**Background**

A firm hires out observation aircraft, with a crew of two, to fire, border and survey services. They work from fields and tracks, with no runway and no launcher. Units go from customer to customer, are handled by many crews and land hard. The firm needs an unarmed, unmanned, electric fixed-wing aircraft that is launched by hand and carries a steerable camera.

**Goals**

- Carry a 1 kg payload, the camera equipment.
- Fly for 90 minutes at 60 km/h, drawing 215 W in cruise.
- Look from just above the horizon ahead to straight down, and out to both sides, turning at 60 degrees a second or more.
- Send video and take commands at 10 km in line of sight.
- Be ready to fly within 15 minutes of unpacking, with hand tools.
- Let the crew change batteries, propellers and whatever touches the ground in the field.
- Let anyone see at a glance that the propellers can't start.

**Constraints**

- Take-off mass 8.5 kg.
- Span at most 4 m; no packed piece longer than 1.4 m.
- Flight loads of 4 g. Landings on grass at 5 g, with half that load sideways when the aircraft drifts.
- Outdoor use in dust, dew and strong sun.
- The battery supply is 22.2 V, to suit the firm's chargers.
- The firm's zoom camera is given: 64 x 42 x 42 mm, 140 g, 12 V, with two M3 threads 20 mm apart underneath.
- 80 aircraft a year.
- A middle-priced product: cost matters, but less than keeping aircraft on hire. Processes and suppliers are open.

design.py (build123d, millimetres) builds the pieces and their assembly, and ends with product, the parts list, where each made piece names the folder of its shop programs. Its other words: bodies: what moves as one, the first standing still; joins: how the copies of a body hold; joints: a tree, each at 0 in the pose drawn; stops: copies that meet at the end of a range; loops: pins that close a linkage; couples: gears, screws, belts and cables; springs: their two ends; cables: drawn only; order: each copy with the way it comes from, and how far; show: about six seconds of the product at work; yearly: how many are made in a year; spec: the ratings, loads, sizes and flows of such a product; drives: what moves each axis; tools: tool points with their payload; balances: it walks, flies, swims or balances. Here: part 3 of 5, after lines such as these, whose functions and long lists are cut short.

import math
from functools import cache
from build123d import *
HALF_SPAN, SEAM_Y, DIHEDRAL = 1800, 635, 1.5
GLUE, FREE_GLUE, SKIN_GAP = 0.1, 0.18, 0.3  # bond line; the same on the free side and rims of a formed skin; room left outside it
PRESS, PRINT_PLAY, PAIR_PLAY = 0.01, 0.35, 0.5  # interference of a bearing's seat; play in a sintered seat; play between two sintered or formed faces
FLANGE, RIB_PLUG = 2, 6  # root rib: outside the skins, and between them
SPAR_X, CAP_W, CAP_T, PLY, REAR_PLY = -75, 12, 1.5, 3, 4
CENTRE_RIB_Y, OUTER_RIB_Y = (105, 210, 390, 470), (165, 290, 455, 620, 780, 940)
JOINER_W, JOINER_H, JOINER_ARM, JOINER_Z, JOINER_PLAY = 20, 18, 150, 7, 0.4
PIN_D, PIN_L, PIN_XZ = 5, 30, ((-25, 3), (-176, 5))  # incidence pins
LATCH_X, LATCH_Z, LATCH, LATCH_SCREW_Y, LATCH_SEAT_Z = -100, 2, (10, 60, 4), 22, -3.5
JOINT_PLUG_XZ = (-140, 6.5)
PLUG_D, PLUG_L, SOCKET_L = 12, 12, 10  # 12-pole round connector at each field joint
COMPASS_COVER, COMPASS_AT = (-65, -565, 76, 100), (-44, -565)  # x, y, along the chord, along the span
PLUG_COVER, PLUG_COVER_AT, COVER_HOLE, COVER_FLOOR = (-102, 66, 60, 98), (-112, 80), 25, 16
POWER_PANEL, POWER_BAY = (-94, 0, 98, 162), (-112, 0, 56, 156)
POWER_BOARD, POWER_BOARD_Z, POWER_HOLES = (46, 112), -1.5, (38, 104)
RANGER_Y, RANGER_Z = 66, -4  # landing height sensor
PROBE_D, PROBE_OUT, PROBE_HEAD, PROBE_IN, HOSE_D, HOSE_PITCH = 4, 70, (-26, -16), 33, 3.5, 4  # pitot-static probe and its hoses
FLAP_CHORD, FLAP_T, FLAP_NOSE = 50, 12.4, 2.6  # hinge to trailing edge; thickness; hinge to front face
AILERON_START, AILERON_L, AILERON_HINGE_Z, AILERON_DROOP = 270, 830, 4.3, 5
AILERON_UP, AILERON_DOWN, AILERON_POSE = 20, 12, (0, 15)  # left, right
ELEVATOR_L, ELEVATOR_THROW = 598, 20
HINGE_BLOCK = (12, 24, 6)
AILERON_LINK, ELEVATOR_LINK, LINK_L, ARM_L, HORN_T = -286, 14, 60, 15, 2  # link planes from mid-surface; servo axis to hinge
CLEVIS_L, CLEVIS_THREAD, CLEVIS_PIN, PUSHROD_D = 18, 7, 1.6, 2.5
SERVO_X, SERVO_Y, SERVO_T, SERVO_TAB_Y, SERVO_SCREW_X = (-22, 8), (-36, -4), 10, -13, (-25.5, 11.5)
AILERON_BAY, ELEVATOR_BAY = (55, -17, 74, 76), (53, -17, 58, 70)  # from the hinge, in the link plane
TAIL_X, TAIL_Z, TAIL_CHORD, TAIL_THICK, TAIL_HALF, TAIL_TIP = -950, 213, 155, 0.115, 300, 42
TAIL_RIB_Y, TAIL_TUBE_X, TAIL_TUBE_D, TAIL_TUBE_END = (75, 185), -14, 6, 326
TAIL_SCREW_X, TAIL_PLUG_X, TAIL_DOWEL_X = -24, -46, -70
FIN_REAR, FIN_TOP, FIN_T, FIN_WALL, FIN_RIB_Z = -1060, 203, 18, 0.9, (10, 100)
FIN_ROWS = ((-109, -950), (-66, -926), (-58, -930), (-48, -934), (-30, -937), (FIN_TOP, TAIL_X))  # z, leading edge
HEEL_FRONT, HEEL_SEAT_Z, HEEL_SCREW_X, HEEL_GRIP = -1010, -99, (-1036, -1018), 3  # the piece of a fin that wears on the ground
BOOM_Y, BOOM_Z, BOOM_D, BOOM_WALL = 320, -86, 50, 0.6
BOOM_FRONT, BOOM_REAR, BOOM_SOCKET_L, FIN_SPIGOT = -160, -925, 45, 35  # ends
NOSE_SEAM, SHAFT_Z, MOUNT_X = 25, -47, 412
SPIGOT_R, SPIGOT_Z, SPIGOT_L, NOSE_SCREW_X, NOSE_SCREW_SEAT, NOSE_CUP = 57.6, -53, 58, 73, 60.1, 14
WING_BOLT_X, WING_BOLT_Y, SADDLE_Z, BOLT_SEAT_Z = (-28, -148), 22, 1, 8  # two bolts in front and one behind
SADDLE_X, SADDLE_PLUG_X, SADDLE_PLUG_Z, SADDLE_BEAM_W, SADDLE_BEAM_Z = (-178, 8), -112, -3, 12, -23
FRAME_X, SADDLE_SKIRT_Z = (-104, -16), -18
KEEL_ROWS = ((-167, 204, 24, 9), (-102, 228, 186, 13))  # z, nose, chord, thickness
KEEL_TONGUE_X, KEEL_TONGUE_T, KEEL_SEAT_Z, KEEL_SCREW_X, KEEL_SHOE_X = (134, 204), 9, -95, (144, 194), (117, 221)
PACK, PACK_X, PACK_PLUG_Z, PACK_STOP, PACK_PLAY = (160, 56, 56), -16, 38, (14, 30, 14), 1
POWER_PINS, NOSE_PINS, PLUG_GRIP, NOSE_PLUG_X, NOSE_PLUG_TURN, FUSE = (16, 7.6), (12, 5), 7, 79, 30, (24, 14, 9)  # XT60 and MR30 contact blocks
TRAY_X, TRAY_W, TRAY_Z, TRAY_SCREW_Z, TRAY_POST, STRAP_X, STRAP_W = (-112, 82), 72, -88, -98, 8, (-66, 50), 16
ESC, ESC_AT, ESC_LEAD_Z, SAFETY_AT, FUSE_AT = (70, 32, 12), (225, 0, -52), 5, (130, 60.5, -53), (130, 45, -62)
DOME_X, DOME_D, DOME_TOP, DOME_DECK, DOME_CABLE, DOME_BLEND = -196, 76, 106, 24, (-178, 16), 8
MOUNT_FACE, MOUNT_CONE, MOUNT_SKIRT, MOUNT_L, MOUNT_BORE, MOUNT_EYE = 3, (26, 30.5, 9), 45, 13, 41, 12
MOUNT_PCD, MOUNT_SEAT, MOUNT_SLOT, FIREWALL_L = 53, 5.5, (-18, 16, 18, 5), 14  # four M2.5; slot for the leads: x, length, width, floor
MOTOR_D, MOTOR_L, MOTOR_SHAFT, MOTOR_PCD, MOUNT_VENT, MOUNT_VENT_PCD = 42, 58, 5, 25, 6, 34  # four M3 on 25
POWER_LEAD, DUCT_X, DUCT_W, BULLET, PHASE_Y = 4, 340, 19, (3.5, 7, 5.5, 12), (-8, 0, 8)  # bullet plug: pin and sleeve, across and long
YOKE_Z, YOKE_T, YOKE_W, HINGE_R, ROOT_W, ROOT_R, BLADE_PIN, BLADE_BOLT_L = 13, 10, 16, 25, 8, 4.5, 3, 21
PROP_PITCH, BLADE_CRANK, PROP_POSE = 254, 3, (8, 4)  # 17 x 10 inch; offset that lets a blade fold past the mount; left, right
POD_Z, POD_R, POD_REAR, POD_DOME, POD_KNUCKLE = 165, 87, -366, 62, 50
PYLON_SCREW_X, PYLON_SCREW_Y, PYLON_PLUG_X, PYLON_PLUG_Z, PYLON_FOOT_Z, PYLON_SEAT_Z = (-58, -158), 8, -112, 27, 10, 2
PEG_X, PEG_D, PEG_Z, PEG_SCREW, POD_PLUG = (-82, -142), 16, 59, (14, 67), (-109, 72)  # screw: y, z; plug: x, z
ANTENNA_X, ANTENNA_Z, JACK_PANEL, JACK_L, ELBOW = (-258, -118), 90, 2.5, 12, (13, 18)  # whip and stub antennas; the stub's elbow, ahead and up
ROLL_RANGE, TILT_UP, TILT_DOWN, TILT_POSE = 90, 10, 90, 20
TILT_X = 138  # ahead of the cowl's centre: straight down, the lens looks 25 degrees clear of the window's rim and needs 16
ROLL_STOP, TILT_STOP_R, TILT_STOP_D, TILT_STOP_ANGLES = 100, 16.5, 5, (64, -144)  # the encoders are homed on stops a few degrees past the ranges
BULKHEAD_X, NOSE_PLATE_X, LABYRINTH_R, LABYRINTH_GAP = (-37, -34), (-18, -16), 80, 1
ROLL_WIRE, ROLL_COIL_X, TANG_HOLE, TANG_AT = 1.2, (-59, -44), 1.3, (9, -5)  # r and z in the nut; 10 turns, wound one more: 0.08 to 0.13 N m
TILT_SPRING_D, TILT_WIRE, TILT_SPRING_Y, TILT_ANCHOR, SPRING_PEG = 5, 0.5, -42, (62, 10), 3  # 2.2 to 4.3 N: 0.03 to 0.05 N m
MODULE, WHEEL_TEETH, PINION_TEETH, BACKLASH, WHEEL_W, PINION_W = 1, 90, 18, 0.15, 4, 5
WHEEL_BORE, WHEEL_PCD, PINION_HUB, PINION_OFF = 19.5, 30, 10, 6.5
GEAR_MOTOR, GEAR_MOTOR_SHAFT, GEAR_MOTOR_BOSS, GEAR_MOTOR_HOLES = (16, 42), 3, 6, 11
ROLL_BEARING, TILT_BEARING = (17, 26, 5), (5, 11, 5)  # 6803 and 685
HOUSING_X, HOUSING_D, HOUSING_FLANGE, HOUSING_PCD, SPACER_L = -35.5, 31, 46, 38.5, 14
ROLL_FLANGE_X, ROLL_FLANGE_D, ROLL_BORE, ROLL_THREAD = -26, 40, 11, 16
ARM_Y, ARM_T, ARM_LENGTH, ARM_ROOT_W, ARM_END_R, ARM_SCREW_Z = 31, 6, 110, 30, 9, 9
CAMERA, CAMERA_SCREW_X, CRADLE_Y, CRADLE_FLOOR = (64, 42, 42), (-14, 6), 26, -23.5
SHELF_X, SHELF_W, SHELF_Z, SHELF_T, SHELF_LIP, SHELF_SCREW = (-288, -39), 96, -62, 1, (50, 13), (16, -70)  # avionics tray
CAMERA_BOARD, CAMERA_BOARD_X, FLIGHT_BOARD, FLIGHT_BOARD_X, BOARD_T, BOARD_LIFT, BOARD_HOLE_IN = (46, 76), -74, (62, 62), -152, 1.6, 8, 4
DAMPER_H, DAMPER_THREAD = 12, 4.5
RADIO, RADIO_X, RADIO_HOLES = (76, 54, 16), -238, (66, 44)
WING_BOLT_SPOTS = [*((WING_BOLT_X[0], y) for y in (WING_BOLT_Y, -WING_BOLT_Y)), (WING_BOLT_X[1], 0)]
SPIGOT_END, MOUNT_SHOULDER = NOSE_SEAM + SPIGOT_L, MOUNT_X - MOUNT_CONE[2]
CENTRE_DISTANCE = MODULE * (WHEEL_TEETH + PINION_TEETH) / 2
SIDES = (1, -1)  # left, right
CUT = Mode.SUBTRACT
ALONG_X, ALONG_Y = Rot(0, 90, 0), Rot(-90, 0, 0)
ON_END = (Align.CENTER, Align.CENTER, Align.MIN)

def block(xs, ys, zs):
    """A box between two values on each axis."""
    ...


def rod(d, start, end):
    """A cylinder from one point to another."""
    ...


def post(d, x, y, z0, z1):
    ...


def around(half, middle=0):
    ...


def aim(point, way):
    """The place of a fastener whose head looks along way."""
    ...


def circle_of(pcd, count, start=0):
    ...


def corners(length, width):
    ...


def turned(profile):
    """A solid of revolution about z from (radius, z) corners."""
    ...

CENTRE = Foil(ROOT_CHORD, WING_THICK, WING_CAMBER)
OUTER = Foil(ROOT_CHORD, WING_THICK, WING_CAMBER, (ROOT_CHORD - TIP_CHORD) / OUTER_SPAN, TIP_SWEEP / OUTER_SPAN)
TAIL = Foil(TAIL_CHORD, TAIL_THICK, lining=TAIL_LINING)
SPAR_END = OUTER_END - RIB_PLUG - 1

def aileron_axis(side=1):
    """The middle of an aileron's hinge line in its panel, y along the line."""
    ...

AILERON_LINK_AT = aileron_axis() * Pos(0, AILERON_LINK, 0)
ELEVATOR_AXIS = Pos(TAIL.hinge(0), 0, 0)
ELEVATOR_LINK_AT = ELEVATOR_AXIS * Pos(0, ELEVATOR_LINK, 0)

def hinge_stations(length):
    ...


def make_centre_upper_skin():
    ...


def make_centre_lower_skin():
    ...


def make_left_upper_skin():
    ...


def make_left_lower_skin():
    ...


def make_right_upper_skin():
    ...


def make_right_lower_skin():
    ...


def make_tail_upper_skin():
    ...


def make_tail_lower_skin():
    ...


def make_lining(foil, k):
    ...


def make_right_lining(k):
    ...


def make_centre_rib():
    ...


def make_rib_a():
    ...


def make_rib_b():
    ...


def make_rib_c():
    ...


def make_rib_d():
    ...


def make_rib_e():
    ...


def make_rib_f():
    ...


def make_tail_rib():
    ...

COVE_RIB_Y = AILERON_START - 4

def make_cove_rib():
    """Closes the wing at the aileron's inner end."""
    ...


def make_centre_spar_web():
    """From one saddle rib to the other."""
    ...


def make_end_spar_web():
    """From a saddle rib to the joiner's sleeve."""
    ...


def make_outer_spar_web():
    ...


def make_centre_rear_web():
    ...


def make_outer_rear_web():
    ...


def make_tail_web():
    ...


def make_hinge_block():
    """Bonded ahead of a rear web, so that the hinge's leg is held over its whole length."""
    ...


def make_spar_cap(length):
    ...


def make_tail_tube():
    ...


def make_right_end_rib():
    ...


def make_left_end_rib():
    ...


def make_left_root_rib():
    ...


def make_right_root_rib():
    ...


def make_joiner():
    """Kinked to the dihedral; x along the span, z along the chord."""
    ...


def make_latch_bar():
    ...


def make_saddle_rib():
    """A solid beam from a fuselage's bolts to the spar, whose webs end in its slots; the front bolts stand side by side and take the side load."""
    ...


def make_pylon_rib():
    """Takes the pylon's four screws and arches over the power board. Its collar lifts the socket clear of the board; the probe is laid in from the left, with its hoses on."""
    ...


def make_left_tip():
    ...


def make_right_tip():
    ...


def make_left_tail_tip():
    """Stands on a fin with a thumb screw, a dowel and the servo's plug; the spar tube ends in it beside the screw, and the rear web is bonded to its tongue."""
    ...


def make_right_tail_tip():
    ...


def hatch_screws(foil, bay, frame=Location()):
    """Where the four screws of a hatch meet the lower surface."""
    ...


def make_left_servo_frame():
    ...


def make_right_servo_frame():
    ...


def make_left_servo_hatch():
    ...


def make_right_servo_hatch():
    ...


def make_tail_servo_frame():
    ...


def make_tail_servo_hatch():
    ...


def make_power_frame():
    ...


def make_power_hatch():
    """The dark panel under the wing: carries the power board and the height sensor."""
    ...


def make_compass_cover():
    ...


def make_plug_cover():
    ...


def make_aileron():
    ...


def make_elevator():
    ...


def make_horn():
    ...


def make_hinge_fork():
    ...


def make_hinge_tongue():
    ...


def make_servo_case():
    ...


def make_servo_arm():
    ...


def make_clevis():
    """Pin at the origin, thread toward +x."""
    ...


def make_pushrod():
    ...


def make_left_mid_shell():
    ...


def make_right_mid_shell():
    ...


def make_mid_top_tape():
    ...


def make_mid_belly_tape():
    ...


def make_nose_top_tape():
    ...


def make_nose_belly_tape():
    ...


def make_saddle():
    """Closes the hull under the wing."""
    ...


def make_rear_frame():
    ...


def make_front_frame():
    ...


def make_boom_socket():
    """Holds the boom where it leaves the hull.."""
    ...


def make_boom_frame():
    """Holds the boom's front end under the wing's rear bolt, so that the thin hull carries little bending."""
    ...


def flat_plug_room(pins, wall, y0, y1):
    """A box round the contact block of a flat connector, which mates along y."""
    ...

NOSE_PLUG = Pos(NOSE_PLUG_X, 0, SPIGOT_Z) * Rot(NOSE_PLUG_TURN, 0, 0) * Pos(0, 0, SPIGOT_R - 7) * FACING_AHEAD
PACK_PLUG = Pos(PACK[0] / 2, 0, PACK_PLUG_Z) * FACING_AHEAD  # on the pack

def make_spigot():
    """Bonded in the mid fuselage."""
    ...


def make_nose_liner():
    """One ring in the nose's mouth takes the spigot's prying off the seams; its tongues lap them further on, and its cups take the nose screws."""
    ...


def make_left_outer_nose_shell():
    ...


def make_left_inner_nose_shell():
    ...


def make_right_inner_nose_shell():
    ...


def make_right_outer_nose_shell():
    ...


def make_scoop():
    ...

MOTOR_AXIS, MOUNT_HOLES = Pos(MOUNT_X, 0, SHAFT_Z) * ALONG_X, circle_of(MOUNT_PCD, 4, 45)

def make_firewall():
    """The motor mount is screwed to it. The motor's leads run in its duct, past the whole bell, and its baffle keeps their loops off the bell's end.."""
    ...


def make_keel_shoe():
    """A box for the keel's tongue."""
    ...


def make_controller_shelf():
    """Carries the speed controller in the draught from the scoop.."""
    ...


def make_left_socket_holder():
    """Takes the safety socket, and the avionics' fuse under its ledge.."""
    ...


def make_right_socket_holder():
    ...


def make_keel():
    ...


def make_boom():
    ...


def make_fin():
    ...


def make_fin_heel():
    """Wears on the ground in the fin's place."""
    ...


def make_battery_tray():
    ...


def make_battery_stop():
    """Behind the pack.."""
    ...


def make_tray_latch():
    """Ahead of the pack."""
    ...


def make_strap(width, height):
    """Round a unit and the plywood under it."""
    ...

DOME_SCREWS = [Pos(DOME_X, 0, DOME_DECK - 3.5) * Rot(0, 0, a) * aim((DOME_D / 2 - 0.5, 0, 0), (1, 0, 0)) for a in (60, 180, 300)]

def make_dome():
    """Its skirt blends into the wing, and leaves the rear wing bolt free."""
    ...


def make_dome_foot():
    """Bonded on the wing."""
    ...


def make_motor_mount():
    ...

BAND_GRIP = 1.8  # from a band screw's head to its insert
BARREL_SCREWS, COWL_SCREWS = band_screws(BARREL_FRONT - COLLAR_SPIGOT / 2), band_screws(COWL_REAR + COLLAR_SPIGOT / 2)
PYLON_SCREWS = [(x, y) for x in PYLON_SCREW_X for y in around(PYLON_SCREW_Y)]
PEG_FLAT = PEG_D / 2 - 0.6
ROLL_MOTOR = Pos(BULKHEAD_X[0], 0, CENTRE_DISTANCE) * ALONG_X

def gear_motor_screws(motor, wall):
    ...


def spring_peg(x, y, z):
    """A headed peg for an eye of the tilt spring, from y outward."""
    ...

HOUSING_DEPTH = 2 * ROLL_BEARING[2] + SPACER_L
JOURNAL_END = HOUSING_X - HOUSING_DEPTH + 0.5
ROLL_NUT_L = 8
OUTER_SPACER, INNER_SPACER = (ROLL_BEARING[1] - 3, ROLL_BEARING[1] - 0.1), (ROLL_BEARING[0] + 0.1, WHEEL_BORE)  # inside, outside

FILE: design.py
def make_outer_spacer():
    return make_ring(*OUTER_SPACER, SPACER_L)


def make_inner_spacer():
    """The roll nut clamps both inner rings through it, and not through the balls."""
    return make_ring(*INNER_SPACER, SPACER_L)


def roll_shaft_profile():
    """z is the airframe's x. M16 x 1 at the rear end."""
    bore, thread, journal, seat, flange = ROLL_BORE / 2, ROLL_THREAD / 2, ROLL_BEARING[0] / 2 - 0.01, WHEEL_BORE / 2 - 0.025, ROLL_FLANGE_D / 2
    end, front = JOURNAL_END - 9, ROLL_FLANGE_X + 4
    return [(bore + 0.6, end), (thread - 0.7, end), (thread, end + 0.7), (thread, JOURNAL_END - 2), (thread - 0.8, JOURNAL_END - 2), (thread - 0.8, JOURNAL_END),
            (journal - 0.25, JOURNAL_END), (journal, JOURNAL_END + 0.25), (journal, HOUSING_X), (seat, HOUSING_X), (seat, ROLL_FLANGE_X), (flange, ROLL_FLANGE_X),
            (flange, front), (thread, front), (thread, front + 3.5), (thread - 0.5, front + 4), (bore + 0.6, front + 4), (bore, front + 3.4), (bore, end + 0.6)]


def make_roll_shaft():
    with BuildPart() as piece:
        add(turned(roll_shaft_profile()))
        with PolarLocations(WHEEL_PCD / 2, 3):
            Hole(1.7)
    return piece.part


ROLL_NUT_D, ROLL_NUT_NOSE, ROLL_NUT_FLATS = 24, 2.5, 21


def make_roll_nut():
    """Its nose bears on the rear bearing's inner ring; the roll spring, hooked in its rim, turns it tight."""
    r = WHEEL_BORE / 2
    with BuildPart() as piece:
        add(turned([(ROLL_THREAD / 2, 0), (r, 0), (r, -ROLL_NUT_NOSE), (ROLL_NUT_D / 2, -ROLL_NUT_NOSE), (ROLL_NUT_D / 2, -ROLL_NUT_L), (ROLL_THREAD / 2, -ROLL_NUT_L)]))
        Box(ROLL_NUT_FLATS, 40, 40, mode=Mode.INTERSECT)
        add(rod(TANG_HOLE, (0, TANG_AT[0] - 0.2, TANG_AT[1]), (0, ROLL_NUT_D, TANG_AT[1])), mode=CUT)
    return piece.part


ROLL_TANGS = ((-HOUSING_PCD / 2, 0, HOUSING_X - 2.5), (0, TANG_AT[0], HOUSING_X - HOUSING_DEPTH + TANG_AT[1]))


def make_roll_spring():
    (rear, front), r, (fixed, moving) = ROLL_COIL_X, HOUSING_PCD / 2, ROLL_TANGS
    with BuildPart() as piece:
        add(Pos(0, 0, rear) * make_ring(2 * r - ROLL_WIRE - 0.1, 2 * r + ROLL_WIRE + 0.1, front - rear))
        add(rod(ROLL_WIRE, (-r, 0, front - 1), fixed))
        with BuildLine() as leg:
            FilletPolyline((0, r, rear + 1), (0, r, moving[2]), moving, radius=2)
        with BuildSketch(Plane(leg.line @ 0, z_dir=leg.line % 0)):
            Circle(ROLL_WIRE / 2)
        sweep(path=leg.line)
    return piece.part


def make_tilt_spring(length):
    with BuildPart() as piece:
        add(Pos(0, 0, 5) * make_ring(TILT_SPRING_D - 2 * TILT_WIRE, TILT_SPRING_D, length - 10))
        for z, way in ((0, 1), (length, -1)):
            add([Pos(0, 0, z) * ALONG_Y * Solid.make_torus((SPRING_PEG + TILT_WIRE) / 2, TILT_WIRE / 2), rod(0.8 * TILT_WIRE, (1.7, 0, z + way * 0.4), (2.3, 0, z + way * 5.5))])
    return piece.part


def teeth(count):
    """Involute spur teeth, 20 degrees, one of them on +x."""
    pitch, pressure = MODULE * count / 2, math.radians(20)
    base, tip_r, root = pitch * math.cos(pressure), pitch + MODULE, pitch - 1.25 * MODULE

    def flank(r, k, way):
        roll = math.acos(min(base / r, 1))
        half = (math.pi * MODULE / 2 - BACKLASH) / (2 * pitch) + math.tan(pressure) - pressure - math.tan(roll) + roll
        return Vector(r, 0).rotate(Axis.Z, 360 * k / count + way * math.degrees(half))

    start, edges = max(base, root), []
    for k in range(count):
        for way in (-1, 1):
            edges.append(Edge.make_three_point_arc(*(flank(r, k, way) for r in (start, pitch, tip_r))))
            edges += [Edge.make_line(flank(root, k, way), flank(start, k, way))] if start > root else []
        edges += [Edge.make_line(flank(tip_r, k, -1), flank(tip_r, k, 1)), Edge.make_line(flank(root, k, 1), flank(root, k + 1, -1))]
    return Face(Wire(edges))


WHEEL_WINDOW, WHEEL_WINDOW_PCD = 17, 60


@cache
def make_wheel():
    """The same on both axes; its screws' heads sink into the face z = 0."""
    with BuildPart() as piece:
        extrude(teeth(WHEEL_TEETH), amount=WHEEL_W, dir=(0, 0, -1))
        Hole(WHEEL_BORE / 2)
        with PolarLocations(WHEEL_PCD / 2, 3):
            CounterSinkHole(1.7, 3.4, counter_sink_angle=90)
        with PolarLocations(WHEEL_WINDOW_PCD / 2, 6, 30):
            Hole(WHEEL_WINDOW / 2)
    return piece.part


@cache
def make_pinion():
    with BuildPart() as piece:
        extrude(teeth(PINION_TEETH), amount=PINION_W, dir=(0, 0, 1))
        Cylinder(PINION_HUB / 2, 2 * PINION_W, align=ON_END)
        Hole(GEAR_MOTOR_SHAFT / 2)
        add(rod(3, (0, 0, 1.5 * PINION_W), (PINION_HUB, 0, 1.5 * PINION_W)), mode=CUT)  # M3
    return piece.part


@cache
def make_gear_motor():
    d, length = GEAR_MOTOR
    with BuildPart() as piece:
        add(turned([(0, -6), (1.52, -6), (1.52, 1.5), (GEAR_MOTOR_BOSS / 2, 1.5), (GEAR_MOTOR_BOSS / 2, 0), (d / 2, 0), (d / 2, -14), (d / 2 - 0.3, -14),
                    (d / 2 - 0.3, 7 - length), (d / 2, 7 - length), (d / 2, -length), (0, -length)]))
        add([post(2, 0, y, -5, 0) for y in around(GEAR_MOTOR_HOLES / 2)], mode=CUT)
    return piece.part


@cache
def make_gear_motor_shaft():
    with BuildPart() as piece:
        add(post(GEAR_MOTOR_SHAFT - 0.02, 0, 0, -5.9, PINION_OFF + 2 * PINION_W))
        add(block((1, 2), (-2, 2), (PINION_OFF + 3, 20)), mode=CUT)
    return piece.part


ARM_POCKET, ARM_WINDOW = 17, (-27, 28, 11)  # pocket for the motor's screws; window: x, length, width


@cache
def make_gimbal_arm():
    """Tilt axis along z; z = 0 is the inner face."""
    with BuildPart() as piece:
        with BuildSketch():
            Polygon((-ARM_LENGTH, -ARM_ROOT_W / 2), (-CENTRE_DISTANCE, -ARM_ROOT_W / 2), (0, -ARM_END_R), (0, ARM_END_R), (-CENTRE_DISTANCE, ARM_ROOT_W / 2),
                    (-ARM_LENGTH, ARM_ROOT_W / 2), align=None)
            Circle(ARM_END_R)
            with Locations((ARM_WINDOW[0], 0)):
                SlotOverall(*ARM_WINDOW[1:], mode=CUT)
        extrude(amount=-ARM_T)
        CounterBoreHole(TILT_BEARING[1] / 2 - 1, (TILT_BEARING[1] - PRESS) / 2, TILT_BEARING[2])
        with Locations((-CENTRE_DISTANCE, 0)):
            CounterBoreHole(GEAR_MOTOR_BOSS / 2 + 0.025, ARM_POCKET / 2, ARM_T - 2)
            with GridLocations(0, GEAR_MOTOR_HOLES, 1, 2):
                Hole(1.1)
        add([rod(3, (-ARM_LENGTH, y, -ARM_T / 2), (10 - ARM_LENGTH, y, -ARM_T / 2)) for y in around(ARM_SCREW_Z)], mode=CUT)  # M3
    return piece.part


TILT_WHEEL = Pos(0, CRADLE_Y + WHEEL_W, 0) * ALONG_Y


def make_cradle():
    """Holds the camera from below; pivots on two pins and carries the tilt wheel."""
    _, width, height = CAMERA
    with BuildPart() as piece:
        add(block((-20, 12), around(CRADLE_Y), (CRADLE_FLOOR, -10)))
        add(rod(WHEEL_PCD + 9, (0, -CRADLE_Y, 0), (0, CRADLE_Y, 0)))
        add([rod(WHEEL_BORE - PRINT_PLAY, (0, 0, 0), (0, j * (CRADLE_Y + WHEEL_W), 0)) for j in SIDES])
        add(rod(6.9, (0, -ARM_Y, 0), (0, ARM_Y, 0)))
        add([Rot(0, a, 0) * rod(TILT_STOP_D, (-TILT_STOP_R, -CRADLE_Y, 0), (-TILT_STOP_R, -ARM_Y - 4, 0)) for a in TILT_STOP_ANGLES])  # they meet the right arm
        add(Rot(0, TILT_STOP_ANGLES[0], 0) * spring_peg(-TILT_STOP_R, -ARM_Y, 0))
        add(block((-40, 40), around(width / 2 + 0.2), (-height / 2, 40)), mode=CUT)
        add(rod(TILT_BEARING[0] + GLUE, (0, -40, 0), (0, 40, 0)), mode=CUT)
        add([TILT_WHEEL * place * post(4, 0, 0, -10, -WHEEL_W) for place in circle_of(WHEEL_PCD, 3)], mode=CUT)
        add([post(3.4, x, 0, -30, 0) for x in CAMERA_SCREW_X], mode=CUT)
    return piece.part


def make_camera():
    length, width, height = CAMERA
    with BuildPart() as piece:
        add(block((-length / 2, length / 2 - 12), around(width / 2), around(height / 2)))
        fillet(piece.edges().filter_by(Axis.X), 3)
        add(ALONG_X * turned([(0, 10), (19, 10), (19, length / 2), (16, length / 2), (15, length / 2 - 3), (0, length / 2 - 1)]))
        add([post(3, x, 0, -height / 2, 5 - height / 2) for x in CAMERA_SCREW_X], mode=CUT)
    return piece.part


def board_holes(size, x=0):
    return [(x + i, j) for i, j in corners(size[0] - 2 * BOARD_HOLE_IN, size[1] - 2 * BOARD_HOLE_IN)]


SHELF_BEND, SHELF_WINDOW = 1.5, (-109, 16, 50)  # inner radius; x, length, width


def shelf_plan():
    """The flat deck of the avionics tray, up to the bend of its lip."""
    front = SHELF_X[1] - SHELF_T - SHELF_BEND
    with BuildSketch() as plan:
        half = [(SHELF_X[0], SHELF_W / 2 - 4), (SHELF_X[0] + 4, SHELF_W / 2), (-72, SHELF_W / 2), (front - 6, 41), (front - 6, SHELF_LIP[0] / 2), (front, SHELF_LIP[0] / 2)]
        Polygon(*[(x, -y) for x, y in half], *half[::-1], align=None)
        for d, spots in ((4.2, board_holes(CAMERA_BOARD, CAMERA_BOARD_X)), (3.4, board_holes(FLIGHT_BOARD, FLIGHT_BOARD_X)), (3.4, [(RADIO_X + i, j) for i, j in corners(*RADIO_HOLES)])):
            with Locations(*spots):
                Circle(d / 2, mode=CUT)
        with Locations((SHELF_WINDOW[0], 0)):
            RectangleRounded(*SHELF_WINDOW[1:], 6, mode=CUT)
        with Locations((FLIGHT_BOARD_X, 0)):
            RectangleRounded(38, 70, 6, mode=CUT)
    return plan.sketch

def make_avionics_tray():
    """Spreads the radio's heat; its upper face is z = 0."""
    outer = SHELF_T + SHELF_BEND
    with BuildPart() as piece:
        extrude(shelf_plan(), amount=SHELF_T, dir=(0, 0, -1))
        with BuildSketch(Plane.XZ):
            with Locations((SHELF_X[1] - outer, -outer)):
                Circle(outer)
                Circle(SHELF_BEND, mode=CUT)
                Rectangle(outer, outer, align=(Align.MIN, Align.MIN), mode=Mode.INTERSECT)
            with Locations((SHELF_X[1], -outer)):
                Rectangle(SHELF_T, SHELF_LIP[1] - outer, align=(Align.MAX, Align.MAX))
        extrude(amount=SHELF_LIP[0] / 2, both=True)
        add([rod(3.4, (SHELF_X[1] - 2, y, SHELF_SCREW[1] - SHELF_Z), (SHELF_X[1] + 1, y, SHELF_SCREW[1] - SHELF_Z)) for y in around(SHELF_SCREW[0])], mode=CUT)
    return piece.part


def board(size, holes, d):
    with BuildPart() as piece:
        with BuildSketch():
            Rectangle(*size)
            with Locations(*holes):
                Circle(d / 2, mode=CUT)
        extrude(amount=BOARD_T)
    return piece.part


def make_power_board():
    return board(POWER_BOARD, corners(*POWER_HOLES), 2.7)


def make_flight_board():
    return board(FLIGHT_BOARD, board_holes(FLIGHT_BOARD), 3.2)


def make_camera_board():
    return board(CAMERA_BOARD, board_holes(CAMERA_BOARD), 3.2)


# ---------------------------------------------------------------- bought parts
@cache
def make_unit(length, width, height, radius=1):
    """A cased unit that stands on z = 0."""
    with BuildPart() as piece:
        Box(length, width, height, align=ON_END)
        fillet(piece.edges().filter_by(Axis.X), radius)
    return piece.part


@cache
def make_speed_controller():
    length, _, height = ESC
    with BuildPart() as piece:
        add(make_unit(*ESC))
        with Locations((0, 0, height)), GridLocations(0, 4, 1, 6):
            Box(length - 22, 2, 6, mode=CUT)
        add([rod(BULLET[0], (length / 2 - BULLET[1] - 1, y, ESC_LEAD_Z), (length / 2, y, ESC_LEAD_Z)) for y in PHASE_Y], mode=CUT)
    return piece.part


@cache
def make_phase_plug():
    pin, inside, sleeve, outside = BULLET
    return turned([(0, -inside), (pin / 2 + 0.01, -inside), (pin / 2 + 0.01, 0), (sleeve / 2, 0), (sleeve / 2, outside), (0, outside)])


def make_radio():
    length, _, height = RADIO
    with BuildPart() as piece:
        add(make_unit(*RADIO))
        with Locations((0, 0, height)), GridLocations(0, 5, 1, 9):
            Box(length, 2.5, 6, mode=CUT)
        add([post(3, x, y, 0, 6) for x, y in corners(*RADIO_HOLES)], mode=CUT)
    return piece.part


@cache
def make_plug():
    with BuildPart() as piece:
        add([post(PLUG_D, 0, 0, -PLUG_L, 0), post(8, 0, 0, 0, 5) - block((3, 5), (-4, 4), (0, 6))])
    return piece.part


@cache
def make_socket():
    with BuildPart() as piece:
        Cylinder(PLUG_D / 2, SOCKET_L, align=ON_END)
        add(post(8.2, 0, 0, 0, 5.2) - block((3.1, 5), (-4, 4), (0, 6)), mode=CUT)
    return piece.part


@cache
def make_flat_socket(pins):
    with BuildPart() as piece:
        add(flat_plug_room(pins, 1.2, -18, 0))
        fillet(piece.edges().filter_by(Axis.Y), 2)
        add(flat_plug_room(pins, 0, -9, 0), mode=CUT)
    return piece.part


@cache
def make_flat_plug(pins, eye=0):
    """eye: the hole for a streamer."""
    with BuildPart() as piece:
        add([flat_plug_room(pins, 0.02, -8.5, 0), flat_plug_room(pins, 0.8, 0, PLUG_GRIP)])
        if eye:
            add(post(eye, 0, PLUG_GRIP / 2, -5, 5), mode=CUT)
    return piece.part


@cache
def make_battery():
    with BuildPart() as piece:
        add(make_unit(*PACK, 4))
        add(PACK_PLUG * flat_plug_room(POWER_PINS, 0, -9, 0), mode=CUT)
    return piece.part


def make_receiver():
    return turned([(0, 0), (14, 0), (14, 48), (11, 54), (0, 54)])


def make_probe():
    """Along x: total pressure at the tip, static pressure at the ring of holes behind it, and a nipple for each."""
    r = PROBE_D / 2
    with BuildPart() as piece:
        add(ALONG_X * turned([(0, PROBE_HEAD[1]), (r, PROBE_HEAD[1]), (r, PROBE_OUT - 2), (1.2, PROBE_OUT), (0.8, PROBE_OUT), (0.8, PROBE_OUT - 6), (0, PROBE_OUT - 6)]))
        add([block(PROBE_HEAD, around(HOSE_PITCH), (-2.5, 2.5)), *(rod(2.5, (PROBE_HEAD[0], y, 0), (-PROBE_IN, y, 0)) for y in around(HOSE_PITCH / 2))])
        add([Pos(PROBE_OUT - 16, 0, 0) * Rot(a, 0, 0) * post(0.8, 0, 0, 1.2, r + 1) for a in range(45, 360, 90)], mode=CUT)
        add([rod(1.4, (PROBE_HEAD[0], y, 0), (-PROBE_IN, y, 0)) for y in around(HOSE_PITCH / 2)], mode=CUT)
    return piece.part


@cache
def make_antenna_jack():
    """SMA, 1/4-36."""
    return turned([(0, -JACK_L), (3.2, -JACK_L), (3.2, -JACK_PANEL - 2), (4.5, -JACK_PANEL - 2), (4.5, -JACK_PANEL), (3.175, -JACK_PANEL), (3.175, 8), (0, 8)])


def make_antenna_elbow():
    ahead, up = ELBOW
    with BuildPart() as piece:
        add(block((-5, ahead + 5), (-5, 5), (9, up)))
        fillet(piece.edges().filter_by(Axis.Z), 4)
        add([post(9, 0, 0, 0, 9), post(6.35, ahead, 0, up, up + 6)])
        add(post(6.35, 0, 0, 0, 6.5), mode=CUT)
    return piece.part


def make_antenna(length, foot, top):
    return turned([(3.175, 0), (foot / 2, 0), (foot / 2, 28), (top / 2, 40), (top / 2, length - 1), (top / 2 - 1, length), (0, length), (0, 6.5), (3.175, 6.5)])


@cache
def make_damper():
    """Rubber between two blind threads."""
    half = [(0, DAMPER_THREAD), (1.5, DAMPER_THREAD), (1.5, 0), (4, 0), (4, 2)]
    return turned([*half, (3.2, DAMPER_H / 2), *((r, DAMPER_H - z) for r, z in half[::-1])])


@cache
def make_standoff():
    return turned([(1.5, 0), (2.1, 0), (2.1, BOARD_LIFT), (1.5, BOARD_LIFT)])


@cache
def make_ring(inside, outside, width):
    return turned([(inside / 2, 0), (outside / 2, 0), (outside / 2, width), (inside / 2, width)])


def make_inner_ring(bore, outside, width):
    return make_ring(bore, bore + 0.32 * (outside - bore), width)


def make_outer_ring(bore, outside, width):
    return make_ring(bore + 0.32 * (outside - bore) + 0.1, outside, width)


@cache
def make_insert(d, length):
    return turned([(d / 2, 0), (d / 2 + 0.5, 0), (d / 2 + 0.5, -length), (d / 2, -length)])


@cache
def make_pin(d, length):
    c = d / 10
    return turned([(0, 0), (d / 2 - c, 0), (d / 2, c), (d / 2, length - c), (d / 2 - c, length), (0, length)])


def screw(d, length, head, top, key):
    """head: its corners from the shank out and up; key: across the flats of the socket."""
    with BuildPart() as piece:
        add(turned([(0, -length), (0.4 * d, -length), (d / 2, 0.1 * d - length), *head, (0, top)]))
        with BuildSketch(Plane.XY.offset(top)):
            RegularPolygon(key / 2, 6, major_radius=False)
        extrude(amount=-0.35 * d, mode=CUT)
    return piece.part


@cache
def make_cap_screw(d, length):
    r = {2: 1.9, 2.5: 2.25, 3: 2.75, 4: 3.5, 5: 4.25}[d]
    return screw(d, length, [(d / 2, 0), (r, 0), (r, 0.9 * d), (r - 0.1 * d, d)], d, 0.8 * d)


@cache
def make_blade_bolt():
    """The blade swings on its plain shank."""
    r = BLADE_PIN / 2
    return screw(BLADE_PIN, BLADE_BOLT_L, [(r, -YOKE_W), (r - 0.02, -YOKE_W), (r - 0.02, 0), (2.75, 0), (2.75, 2.7), (2.45, 3)], 3, 2.5)


@cache
def make_button_screw(d, length):
    return screw(d, length, [(d / 2, 0), (0.95 * d, 0), (0.95 * d, 0.08 * d), (0.75 * d, 0.35 * d), (0.42 * d, 0.55 * d)], 0.55 * d, 0.63 * d)


@cache
def make_sunk_screw(d, length):
    return screw(d, length, [(d / 2, -0.62 * d), (1.12 * d, 0)], 0, 0.65 * d)


@cache
def make_set_screw(d, length):
    return screw(d, length, [(d / 2, 0)], 0, d / 2)


@cache
def make_tapping_screw(length):
    with BuildPart() as piece:
        add(turned([(0, -length), (0.2, -length), (1.1, 1.8 - length), (1.1, 0), (2.1, 0), (2.1, 1), (1.4, 1.8), (0, 1.8)]))
        add([block((-1.1, 1.1), (-0.25, 0.25), (0.9, 2)), block((-0.25, 0.25), (-1.1, 1.1), (0.9, 2))], mode=CUT)
    return piece.part


@cache
def make_thumb_screw(d, length):
    return turned([(0, -length), (d / 2, -length), (d / 2, 0), (d, 0), (d, 2), (6, 2), (6, 5.5), (5.5, 6), (0, 6)])


@cache
def make_nut(d, flats, height):
    with BuildPart() as piece:
        with BuildSketch():
            RegularPolygon(flats / 2, 6, major_radius=False)
            Circle(d / 2, mode=CUT)
        extrude(amount=height)
    return piece.part


# ---------------------------------------------------------------- places
# The aircraft rests on the heels of its keels and fins.
KEEL_HEEL, FIN_HEEL = Vector(KEEL_ROWS[0][1] - KEEL_ROWS[0][2], 0, KEEL_ROWS[0][0]), Vector(FIN_REAR, 0, FIN_ROWS[0][0])
REST = Rot(0, math.degrees(math.atan2((KEEL_HEEL - FIN_HEEL).Z, (KEEL_HEEL - FIN_HEEL).X)), 0)
AIR = Pos(0, 0, -(REST * Pos(KEEL_HEEL)).position.Z) * REST
UP, DOWN, AHEAD, ASTERN, LEFT, RIGHT = (0, 0, 1), (0, 0, -1), (1, 0, 0), (-1, 0, 0), (0, 1, 0), (0, -1, 0)
FLIP, ABOUT = Rot(180, 0, 0), Rot(0, 0, 180)

SEAMS = [AIR * Pos(0, j * SEAM_Y, 0) for j in SIDES]
PANELS = [seam * Rot(j * DIHEDRAL, 0, 0) for j, seam in zip(SIDES, SEAMS)]
HANDED = [(PANELS[0], Location()), (PANELS[1], ABOUT)]
FUSELAGES = [AIR * Pos(0, j * BOOM_Y, 0) for j in SIDES]
TAILPLANE, POD = AIR * Pos(TAIL_X, 0, TAIL_Z), AIR * Pos(0, 0, POD_Z)


def cap_place(foil, y0, y1, side):
    z0, z1 = (foil.cap(y, side) - side * CAP_T / 2 for y in (y0, y1))
    return Pos(SPAR_X, (y0 + y1) / 2, (z0 + z1) / 2) * Rot(math.degrees(math.atan2(z1 - z0, y1 - y0)), 0, 0)


CENTRE_CAP_L, OUTER_CAP_L = 2 * (SEAM_Y - FLANGE - 1), SPAR_END - FLANGE - 1
CENTRE_CAPS = [AIR * cap_place(CENTRE, *around(CENTRE_CAP_L / 2), side) for side in SIDES]
OUTER_CAPS = [panel * Pos(SPAR_X, 0, 0) * hand * Pos(-SPAR_X, 0, 0) * cap_place(OUTER, FLANGE + 1, SPAR_END, side) for panel, hand in HANDED for side in SIDES]
WEB_AHEAD = Pos(FLAP_NOSE + REAR_PLY / 2, 0, 0)
BLOCK_AHEAD = Pos(FLAP_NOSE + REAR_PLY + GLUE + HINGE_BLOCK[0] / 2, 0, 0)
JOINERS = [seam * Pos(SPAR_X, 0, JOINER_Z) * Rot(j * DIHEDRAL / 2, 0, 0) * Location(Plane((0, 0, 0), LEFT, AHEAD)) for j, seam in zip(SIDES, SEAMS)]
LATCH_SCREWS = [seam * aim((LATCH_X, j * y, LATCH_SEAT_Z), DOWN) for j, seam in zip(SIDES, SEAMS) for y in around(LATCH_SCREW_Y)]
PLUGS = [*(seam * aim((JOINT_PLUG_XZ[0], 0, JOINT_PLUG_XZ[1]), (0, -j, 0)) for j, seam in zip(SIDES, SEAMS)),  # wing joints, saddles, pylon, tail, pod
         *(place * Pos(SADDLE_PLUG_X, 0, SADDLE_PLUG_Z) for place in FUSELAGES), AIR * aim((PYLON_PLUG_X, 0, PYLON_PLUG_Z), DOWN),
         FUSELAGES[1] * Pos(TAIL_X + TAIL_PLUG_X, 0, FIN_TOP), AIR * Pos(POD_PLUG[0], 0, POD_PLUG[1])]

# Left aileron, right aileron, elevator. Arm and horn form a parallelogram with the pushrod.
SURFACES = ("left aileron", "right aileron", "elevator")
AXES = [*(panel * aileron_axis(j) for j, panel in zip(SIDES, PANELS)), TAILPLANE * ELEVATOR_AXIS]
SWINGS = [Rot(0, angle, 0) for angle in (*(pose - AILERON_DROOP for pose in AILERON_POSE), 0)]
LINKS = [axis * Pos(0, y, 0) for axis, y in zip(AXES, (AILERON_LINK, -AILERON_LINK, ELEVATOR_LINK))]
SERVOS = [link * Pos(LINK_L, 0, 0) * hand for link, hand in zip(LINKS, (Location(), FLIP, Location()))]
ARMS = [link * Pos(LINK_L, 0, 0) * swing * hand for link, swing, hand in zip(LINKS, SWINGS, (Location(), ABOUT, Location()))]
RODS = [link * swing * Pos(0, 0, -ARM_L) * swing.inverse() for link, swing in zip(LINKS, SWINGS)]
CLEVISES = [place * end for place in RODS for end in (Location(), Pos(LINK_L, 0, 0) * ABOUT)]
HINGES = [(axis * Pos(0, y, 0), swing) for axis, swing, length in zip(AXES, SWINGS, (AILERON_L, AILERON_L, ELEVATOR_L)) for y in hinge_stations(length)]
SERVO_SCREWS = [servo * aim((x, SERVO_TAB_Y + 1.5, 0), LEFT) for servo in SERVOS for x in SERVO_SCREW_X]
HATCH_SCREWS = [frame * aim((x, j * y, z + 0.5), DOWN) for frame, j, spots in (
    (PANELS[0], 1, hatch_screws(OUTER, AILERON_BAY, AILERON_LINK_AT)), (PANELS[1], -1, hatch_screws(OUTER, AILERON_BAY, AILERON_LINK_AT)),
    (TAILPLANE, 1, hatch_screws(TAIL, ELEVATOR_BAY, ELEVATOR_LINK_AT)), (AIR, 1, hatch_screws(CENTRE, POWER_BAY))) for x, y, z in spots]
POWER = AIR * Pos(POWER_BAY[0], 0, POWER_BOARD_Z)
POWER_SCREWS = [POWER * Pos(x, y, BOARD_T) for x, y in corners(*POWER_HOLES)]
THUMB_SCREWS = [TAILPLANE * Pos(TAIL_SCREW_X, j * BOOM_Y, 9) for j in SIDES]

SHAFTS = [place * Pos(MOUNT_X, 0, SHAFT_Z) * ALONG_X for place in FUSELAGES]
HUBS = [shaft * Rot(0, 0, angle) for shaft, angle in zip(SHAFTS, PROP_POSE)]
BLADES = [hub * hand * Pos(0, HINGE_R, YOKE_Z) for hub in HUBS for hand in (Location(), ABOUT)]
BLADE_BOLTS = [blade * aim((-YOKE_W / 2, 0, 0), ASTERN) for blade in BLADES]
BLADE_NUTS = [blade * aim((YOKE_W / 2, 0, 0), AHEAD) for blade in BLADES]
MOTOR_SCREWS = [shaft * place for shaft in SHAFTS for place in circle_of(MOTOR_PCD, 4)]
MOUNT_SCREWS = [shaft * place * Pos(0, 0, -MOUNT_SEAT) for shaft in SHAFTS for place in MOUNT_HOLES]
ESC_FRONT, ESC_REAR, ESC_Z = ESC_AT[0] + ESC[0] / 2, ESC_AT[0] - ESC[0] / 2, ESC_AT[2] + ESC_LEAD_Z
PHASE_PLUGS = [place * aim((ESC_FRONT, y, ESC_Z), AHEAD) for place in FUSELAGES for y in PHASE_Y]
NOSE_SCREWS = [place * aim((NOSE_SCREW_X, j * NOSE_SCREW_SEAT, SPIGOT_Z), (0, j, 0)) for place in FUSELAGES for j in SIDES]
KEEL_SCREWS = [place * aim((x, 0, KEEL_SEAT_Z - 6), DOWN) for place in FUSELAGES for x in KEEL_SCREW_X]
HEEL_SCREWS = [place * aim((x, 0, HEEL_SEAT_Z - HEEL_GRIP), DOWN) for place in FUSELAGES for x in HEEL_SCREW_X]
TRAY_SCREWS = [place * aim((SPIGOT_END + PLY, 0, TRAY_SCREW_Z), AHEAD) for place in FUSELAGES]
# On the outer side of each nose, so that no hand reaches between the propellers.
SAFETIES = [place * Pos(SAFETY_AT[0], j * SAFETY_AT[1], SAFETY_AT[2]) * hand for place, j, hand in zip(FUSELAGES, SIDES, (Location(), ABOUT))]
FUSES = [place * Pos(FUSE_AT[0], j * FUSE_AT[1], FUSE_AT[2]) * FLIP for place, j in zip(FUSELAGES, SIDES)]
PACKS = [place * Pos(PACK_X, 0, TRAY_Z) for place in FUSELAGES]
PACK_END = Pos(PACK[0] / 2 + PACK_PLAY, 0, 0)
WING_BOLTS = [place * Pos(x, y, BOLT_SEAT_Z) for place in FUSELAGES for x, y in WING_BOLT_SPOTS]

PYLON_BOLTS = [AIR * aim((x, y, PYLON_SEAT_Z), DOWN) for x, y in PYLON_SCREWS]
PEG_SCREWS = [AIR * aim((x, *PEG_SCREW), LEFT) for x in PEG_X]
BAND_SCREWS = [POD * place for place in BARREL_SCREWS + COWL_SCREWS]
TILT = POD * Pos(TILT_X, 0, 0)
CRADLE = TILT * Rot(0, TILT_POSE, 0)
GIMBAL_ARMS = [TILT * hand * Pos(0, ARM_Y, 0) * Rot(90, 0, 0) for hand in (Location(), FLIP)]
WHEELS = [POD * Pos(ROLL_FLANGE_X - WHEEL_W, 0, 0) * ALONG_X * FLIP, CRADLE * TILT_WHEEL]
WHEEL_SCREWS = [wheel * place for wheel in WHEELS for place in circle_of(WHEEL_PCD, 3)]
GEAR_MOTORS = [POD * ROLL_MOTOR, GIMBAL_ARMS[0] * Pos(-CENTRE_DISTANCE, 0, -ARM_T)]
GEAR_SHAFTS = [motor * Rot(0, 0, 180 / PINION_TEETH) for motor in GEAR_MOTORS]
PINIONS = [shaft * Pos(0, 0, PINION_OFF) for shaft in GEAR_SHAFTS]
PINION_SCREWS = [pinion * aim((PINION_HUB / 2, 0, 1.5 * PINION_W), AHEAD) for pinion in PINIONS]
GEAR_MOTOR_SCREWS = gear_motor_screws(GEAR_MOTORS[0], BULKHEAD_X[1] - BULKHEAD_X[0]) + gear_motor_screws(GEAR_MOTORS[1], 2)
ROLL_BEARINGS = [POD * Pos(x, 0, 0) * ALONG_X for x in (HOUSING_X - HOUSING_DEPTH, HOUSING_X - ROLL_BEARING[2])]
TILT_BEARINGS = [arm * FLIP for arm in GIMBAL_ARMS]
CAMERA_SCREWS = [CRADLE * aim((x, 0, CRADLE_FLOOR), DOWN) for x in CAMERA_SCREW_X]
TILT_HOOKS = [(POD * Pos(TILT_ANCHOR[0], TILT_SPRING_Y, TILT_ANCHOR[1])).position, (CRADLE * Rot(0, TILT_STOP_ANGLES[0], 0) * Pos(-TILT_STOP_R, TILT_SPRING_Y, 0)).position]
TILT_PULL = TILT_HOOKS[1] - TILT_HOOKS[0]
TILT_SPRING = Location(Plane(TILT_HOOKS[0], Vector(LEFT).cross(TILT_PULL), TILT_PULL))
SHELF = POD * Pos(0, 0, SHELF_Z)
SHELF_SCREWS = [POD * aim((SHELF_X[1] - SHELF_T, y, SHELF_SCREW[1]), ASTERN) for y in around(SHELF_SCREW[0])]
STANDOFFS = [SHELF * Pos(x, y, -SHELF_T) for x, y in board_holes(CAMERA_BOARD, CAMERA_BOARD_X)]
DAMPERS = [SHELF * Pos(x, y, 0) for x, y in board_holes(FLIGHT_BOARD, FLIGHT_BOARD_X)]
CAMERA_PCB, FLIGHT_PCB = SHELF * Pos(CAMERA_BOARD_X, 0, BOARD_LIFT - SHELF_T), SHELF * Pos(FLIGHT_BOARD_X, 0, DAMPER_H)
BOARD_SCREWS = [*(place * Pos(0, 0, lift + BOARD_T) for places, lift in ((STANDOFFS, BOARD_LIFT), (DAMPERS, DAMPER_H)) for place in places),
                *(place * aim((0, 0, -SHELF_T), DOWN) for place in DAMPERS)]
RADIO_SCREWS = [SHELF * aim((RADIO_X + x, y, -SHELF_T), DOWN) for x, y in corners(*RADIO_HOLES)]
JACKS = [POD * Pos(x, 0, ANTENNA_Z) for x in ANTENNA_X]
STUB = JACKS[1] * Pos(0, 0, 2)


def under(screws, grip):
    """The places of the inserts that take these screws."""
    return [place * Pos(0, 0, -grip) for place in screws]


WING_INSERTS = under(WING_BOLTS, BOLT_SEAT_Z - SADDLE_Z)
M4_INSERTS = (under(NOSE_SCREWS, NOSE_SCREW_SEAT - SPIGOT_R + 0.4) + under(THUMB_SCREWS, TAIL_Z + 9 - FIN_TOP)  # spigots, fins, pylon, pod foot
              + under(PYLON_BOLTS, PYLON_FOOT_Z - PYLON_SEAT_Z) + under(PEG_SCREWS, PEG_SCREW[0] - PEG_FLAT))
M3_INSERTS = ([place * FLIP for place in under(TRAY_SCREWS, PLY + TRAY_POST)] + under(KEEL_SCREWS, 6) + under(SHELF_SCREWS, SHELF_T)  # spigots, keel shoes, bulkhead, nose plate
              + under(BAND_SCREWS, BAND_GRIP) + under(WHEEL_SCREWS[:3], WHEEL_W + 4) + under(HEEL_SCREWS, HEEL_GRIP))  # and fins
CRADLE_INSERTS = under(WHEEL_SCREWS[3:], WHEEL_W)
MOUNT_INSERTS = under(MOUNT_SCREWS, MOUNT_CONE[2] - MOUNT_SEAT)

if __name__ == "__main__":
    assembly = Compound(children=[
        AIR * make_centre_upper_skin(),  # Centre upper skin-1
        AIR * make_centre_lower_skin(),  # Centre lower skin-1
        AIR * make_lining(CENTRE, 0),  # Centre nose lining-1
        AIR * make_lining(CENTRE, 1),  # Centre upper lining-1
        AIR * make_lining(CENTRE, 2),  # Centre lower lining-1
        *[p * make_spar_cap(CENTRE_CAP_L) for p in CENTRE_CAPS],  # Centre spar cap
        AIR * Pos(SPAR_X, 0, 0) * make_centre_spar_web(),  # Centre spar web-1
        *[AIR * Pos(SPAR_X, 0, 0) * hand * make_end_spar_web() for _, hand in HANDED],  # End spar web
        AIR * Pos(CENTRE.hinge(0), 0, 0) * WEB_AHEAD * make_centre_rear_web(),  # Centre rear web-1
        *[AIR * Pos(0, j * y, 0) * make_centre_rib() for y in CENTRE_RIB_Y for j in SIDES],  # Centre rib
        *[p * make_saddle_rib() for p in FUSELAGES],  # Saddle rib
        AIR * make_pylon_rib(),  # Pylon rib-1
        SEAMS[0] * make_left_end_rib(),  # Left end rib-1
        SEAMS[1] * make_right_end_rib(),  # Right end rib-1
        AIR * make_power_frame(),  # Power frame-1
        AIR * make_power_hatch(),  # Power hatch-1
        POWER * make_power_board(),  # Power board-1
        *[p * make_tapping_screw(6.5) for p in POWER_SCREWS],  # Power board screw
        AIR * Pos(POWER_BAY[0], RANGER_Y, RANGER_Z) * make_unit(12, 12, 6),  # Height sensor-1
        AIR * make_probe(),  # Airspeed probe-1
        AIR * make_compass_cover(),  # Compass cover-1
        AIR * aim((*COMPASS_AT, COVER_FLOOR), DOWN) * make_unit(16, 16, 5),  # Compass-1
        FUSELAGES[1] * make_dome_foot(),  # Dome foot-1
        FUSELAGES[1] * Pos(DOME_X, 0, DOME_DECK) * make_receiver(),  # Satellite receiver-1
        FUSELAGES[1] * make_dome(),  # Dome-1
        *[FUSELAGES[1] * p * make_tapping_screw(6.5) for p in DOME_SCREWS],  # Dome screw
        PANELS[0] * make_left_upper_skin(),  # Left upper skin-1
        PANELS[0] * make_left_lower_skin(),  # Left lower skin-1
        PANELS[1] * make_right_upper_skin(),  # Right upper skin-1
        PANELS[1] * make_right_lower_skin(),  # Right lower skin-1
        PANELS[0] * make_lining(OUTER, 0),  # Left nose lining-1
        PANELS[0] * make_lining(OUTER, 1),  # Left upper lining-1
        PANELS[0] * make_lining(OUTER, 2),  # Left lower lining-1
        PANELS[1] * make_right_lining(0),  # Right nose lining-1
        PANELS[1] * make_right_lining(1),  # Right upper lining-1
        PANELS[1] * make_right_lining(2),  # Right lower lining-1
        *[p * make_spar_cap(OUTER_CAP_L) for p in OUTER_CAPS],  # Outer spar cap
        *[p * Pos(SPAR_X, 0, 0) * hand * make_outer_spar_web() for p, hand in HANDED],  # Outer spar web
        *[p * WEB_AHEAD * hand * make_outer_rear_web() for p, (_, hand) in zip(AXES, HANDED)],  # Outer rear web
        *[p * Pos(0, j * OUTER_RIB_Y[0], 0) * make_rib_a() for j, p in zip(SIDES, PANELS)],  # Rib A
        *[p * Pos(0, j * OUTER_RIB_Y[1], 0) * make_rib_b() for j, p in zip(SIDES, PANELS)],  # Rib B
        *[p * Pos(0, j * OUTER_RIB_Y[2], 0) * make_rib_c() for j, p in zip(SIDES, PANELS)],  # Rib C
        *[p * Pos(0, j * OUTER_RIB_Y[3], 0) * make_rib_d() for j, p in zip(SIDES, PANELS)],  # Rib D
        *[p * Pos(0, j * OUTER_RIB_Y[4], 0) * make_rib_e() for j, p in zip(SIDES, PANELS)],  # Rib E
        *[p * Pos(0, j * OUTER_RIB_Y[5], 0) * make_rib_f() for j, p in zip(SIDES, PANELS)],  # Rib F
        *[p * Pos(0, j * COVE_RIB_Y, 0) * make_cove_rib() for j, p in zip(SIDES, PANELS)],  # Cove rib
        PANELS[0] * make_left_root_rib(),  # Left root rib-1
        PANELS[1] * make_right_root_rib(),  # Right root rib-1
        PANELS[0] * make_left_tip(),  # Left tip-1
        PANELS[1] * make_right_tip(),  # Right tip-1
        PANELS[1] * make_plug_cover(),  # Plug cover-1
        *[p * make_joiner() for p in JOINERS],  # Joiner
        *[p * aim((x, -PIN_L / 2, z), LEFT) * make_pin(PIN_D, PIN_L) for p in SEAMS for x, z in PIN_XZ],  # Incidence pin
        *[p * Pos(LATCH_X, 0, LATCH_Z) * make_latch_bar() for p in SEAMS],  # Latch bar
        *[p * make_button_screw(4, 10) for p in LATCH_SCREWS],  # Latch screw
        *[p * make_plug() for p in PLUGS],  # Plug
        *[p * make_socket() for p in PLUGS],  # Socket
        TAILPLANE * make_tail_upper_skin(),  # Tail upper skin-1
        TAILPLANE * make_tail_lower_skin(),  # Tail lower skin-1
        TAILPLANE * make_lining(TAIL, 0),  # Tail lining-1
        AXES[2] * WEB_AHEAD * make_tail_web(),  # Tail web-1
        TAILPLANE * Pos(TAIL_TUBE_X, 0, 0) * make_tail_tube(),  # Tail tube-1
        *[TAILPLANE * Pos(0, j * y, 0) * make_tail_rib() for y in TAIL_RIB_Y for j in SIDES],  # Tail rib
        TAILPLANE * make_left_tail_tip(),  # Left tail tip-1
        TAILPLANE * make_right_tail_tip(),  # Right tail tip-1
        *[p * make_thumb_screw(4, 25) for p in THUMB_SCREWS],  # Thumb screw
        AXES[0] * SWINGS[0] * make_aileron(),  # Aileron-1
        AXES[1] * SWINGS[1] * FLIP * make_aileron(),  # Aileron-2
        AXES[2] * make_elevator(),  # Elevator-1
        *[p * make_hinge_fork() for p, _ in HINGES],  # Hinge fork
        *[p * BLOCK_AHEAD * make_hinge_block() for p, _ in HINGES],  # Hinge block
        *[p * swing * make_hinge_tongue() for p, swing in HINGES],  # Hinge tongue
        *[p * swing * make_horn() for p, swing in zip(LINKS, SWINGS)],  # Horn
        PANELS[0] * make_left_servo_frame(),  # Left servo frame-1
        PANELS[1] * make_right_servo_frame(),  # Right servo frame-1
        TAILPLANE * make_tail_servo_frame(),  # Tail servo frame-1
        PANELS[0] * make_left_servo_hatch(),  # Left servo hatch-1
        PANELS[1] * make_right_servo_hatch(),  # Right servo hatch-1
        TAILPLANE * make_tail_servo_hatch(),  # Tail servo hatch-1
        *[p * make_tapping_screw(6.5) for p in HATCH_SCREWS],  # Hatch screw
        *[p * make_servo_case() for p in SERVOS],  # Servo case
        *[p * make_servo_arm() for p in ARMS],  # Servo arm
        *[p * make_tapping_screw(6.5) for p in SERVO_SCREWS],  # Servo screw
        *[p * aim((CLEVIS_L - CLEVIS_THREAD, 0, 0), ASTERN) * make_pushrod() for p in RODS],  # Pushrod
        *[p * make_clevis() for p in CLEVISES],  # Clevis
        *[p * aim((CLEVIS_L, 0, 0), AHEAD) * make_nut(PUSHROD_D, 5, 2) for p in CLEVISES],  # Clevis nut
        *[p * aim((0, -2.5, 0), LEFT) * make_pin(CLEVIS_PIN, 5) for p in CLEVISES],  # Clevis pin
        *[p * make_left_mid_shell() for p in FUSELAGES],  # Left mid shell
        *[p * make_right_mid_shell() for p in FUSELAGES],  # Right mid shell

        *[p * make_mid_top_tape() for p in FUSELAGES],  # Mid top tape
        *[p * make_mid_belly_tape() for p in FUSELAGES],  # Mid belly tape
        *[p * make_saddle() for p in FUSELAGES],  # Saddle
        *[p * Pos(FRAME_X[0], 0, 0) * make_rear_frame() for p in FUSELAGES],  # Rear frame
        *[p * Pos(FRAME_X[1], 0, 0) * make_front_frame() for p in FUSELAGES],  # Front frame
        *[p * make_spigot() for p in FUSELAGES],  # Spigot
        *[p * make_boom_socket() for p in FUSELAGES],  # Boom socket
        *[p * make_boom_frame() for p in FUSELAGES],  # Boom frame
        *[p * Pos(BOOM_REAR, 0, BOOM_Z) * make_boom() for p in FUSELAGES],  # Boom
        *[p * make_fin_heel() for p in FUSELAGES],  # Fin heel
        *[p * make_cap_screw(3, 8) for p in HEEL_SCREWS],  # Heel screw
        *[p * make_fin() for p in FUSELAGES],  # Fin
        *[p * Pos(TAIL_X + TAIL_DOWEL_X, 0, FIN_TOP - 8) * make_pin(4, 16) for p in FUSELAGES],  # Tail dowel
        *[p * make_cap_screw(5, 16) for p in WING_BOLTS],  # Wing bolt
        *[p * Pos(0, 0, TRAY_Z) * make_battery_tray() for p in FUSELAGES],  # Battery tray
        *[p * ABOUT * PACK_END * make_battery_stop() for p in PACKS],  # Battery stop
        *[p * PACK_END * make_tray_latch() for p in PACKS],  # Tray latch
        *[p * make_battery() for p in PACKS],  # Battery
        *[p * Pos(x, 0, TRAY_Z) * make_strap(*PACK[1:]) for p in FUSELAGES for x in STRAP_X],  # Battery strap
        *[p * make_thumb_screw(3, 10) for p in TRAY_SCREWS],  # Tray screw
        *[p * PACK_PLUG * make_flat_plug(POWER_PINS) for p in PACKS],  # Battery plug
        *[p * NOSE_PLUG * make_flat_socket(NOSE_PINS) for p in FUSELAGES],  # Nose socket
        *[p * NOSE_PLUG * make_flat_plug(NOSE_PINS) for p in FUSELAGES],  # Nose plug
        FUSELAGES[0] * make_left_outer_nose_shell(),  # Left outer nose shell-1
        FUSELAGES[0] * make_left_inner_nose_shell(),  # Left inner nose shell-1
        FUSELAGES[1] * make_right_inner_nose_shell(),  # Right inner nose shell-1
        FUSELAGES[1] * make_right_outer_nose_shell(),  # Right outer nose shell-1
        *[p * make_nose_liner() for p in FUSELAGES],  # Nose liner
        *[p * make_nose_top_tape() for p in FUSELAGES],  # Nose top tape
        *[p * make_nose_belly_tape() for p in FUSELAGES],  # Nose belly tape
        *[p * make_firewall() for p in FUSELAGES],  # Firewall
        *[p * make_keel_shoe() for p in FUSELAGES],  # Keel shoe
        *[p * Pos(0, 0, ESC_AT[2] - PLY / 2) * make_controller_shelf() for p in FUSELAGES],  # Controller shelf
        FUSELAGES[0] * make_left_socket_holder(),  # Left socket holder-1
        FUSELAGES[1] * make_right_socket_holder(),  # Right socket holder-1
        *[p * make_scoop() for p in FUSELAGES],  # Scoop
        *[p * make_button_screw(4, 8) for p in NOSE_SCREWS],  # Nose screw
        *[p * make_keel() for p in FUSELAGES],  # Keel
        *[p * make_cap_screw(3, 12) for p in KEEL_SCREWS],  # Keel screw
        *[p * Pos(ESC_AT) * make_speed_controller() for p in FUSELAGES],  # Speed controller
        *[p * make_phase_plug() for p in PHASE_PLUGS],  # Phase plug
        *[p * Pos(ESC_AT) * make_strap(*ESC[1:]) for p in FUSELAGES],  # Controller strap
        *[p * make_unit(*FUSE) for p in FUSES],  # Fuse holder
        *[p * make_flat_socket(POWER_PINS) for p in SAFETIES],  # Safety socket
        *[p * make_flat_plug(POWER_PINS, eye=4) for p in SAFETIES],  # Safety plug
        *[p * make_motor_mount() for p in SHAFTS],  # Motor mount
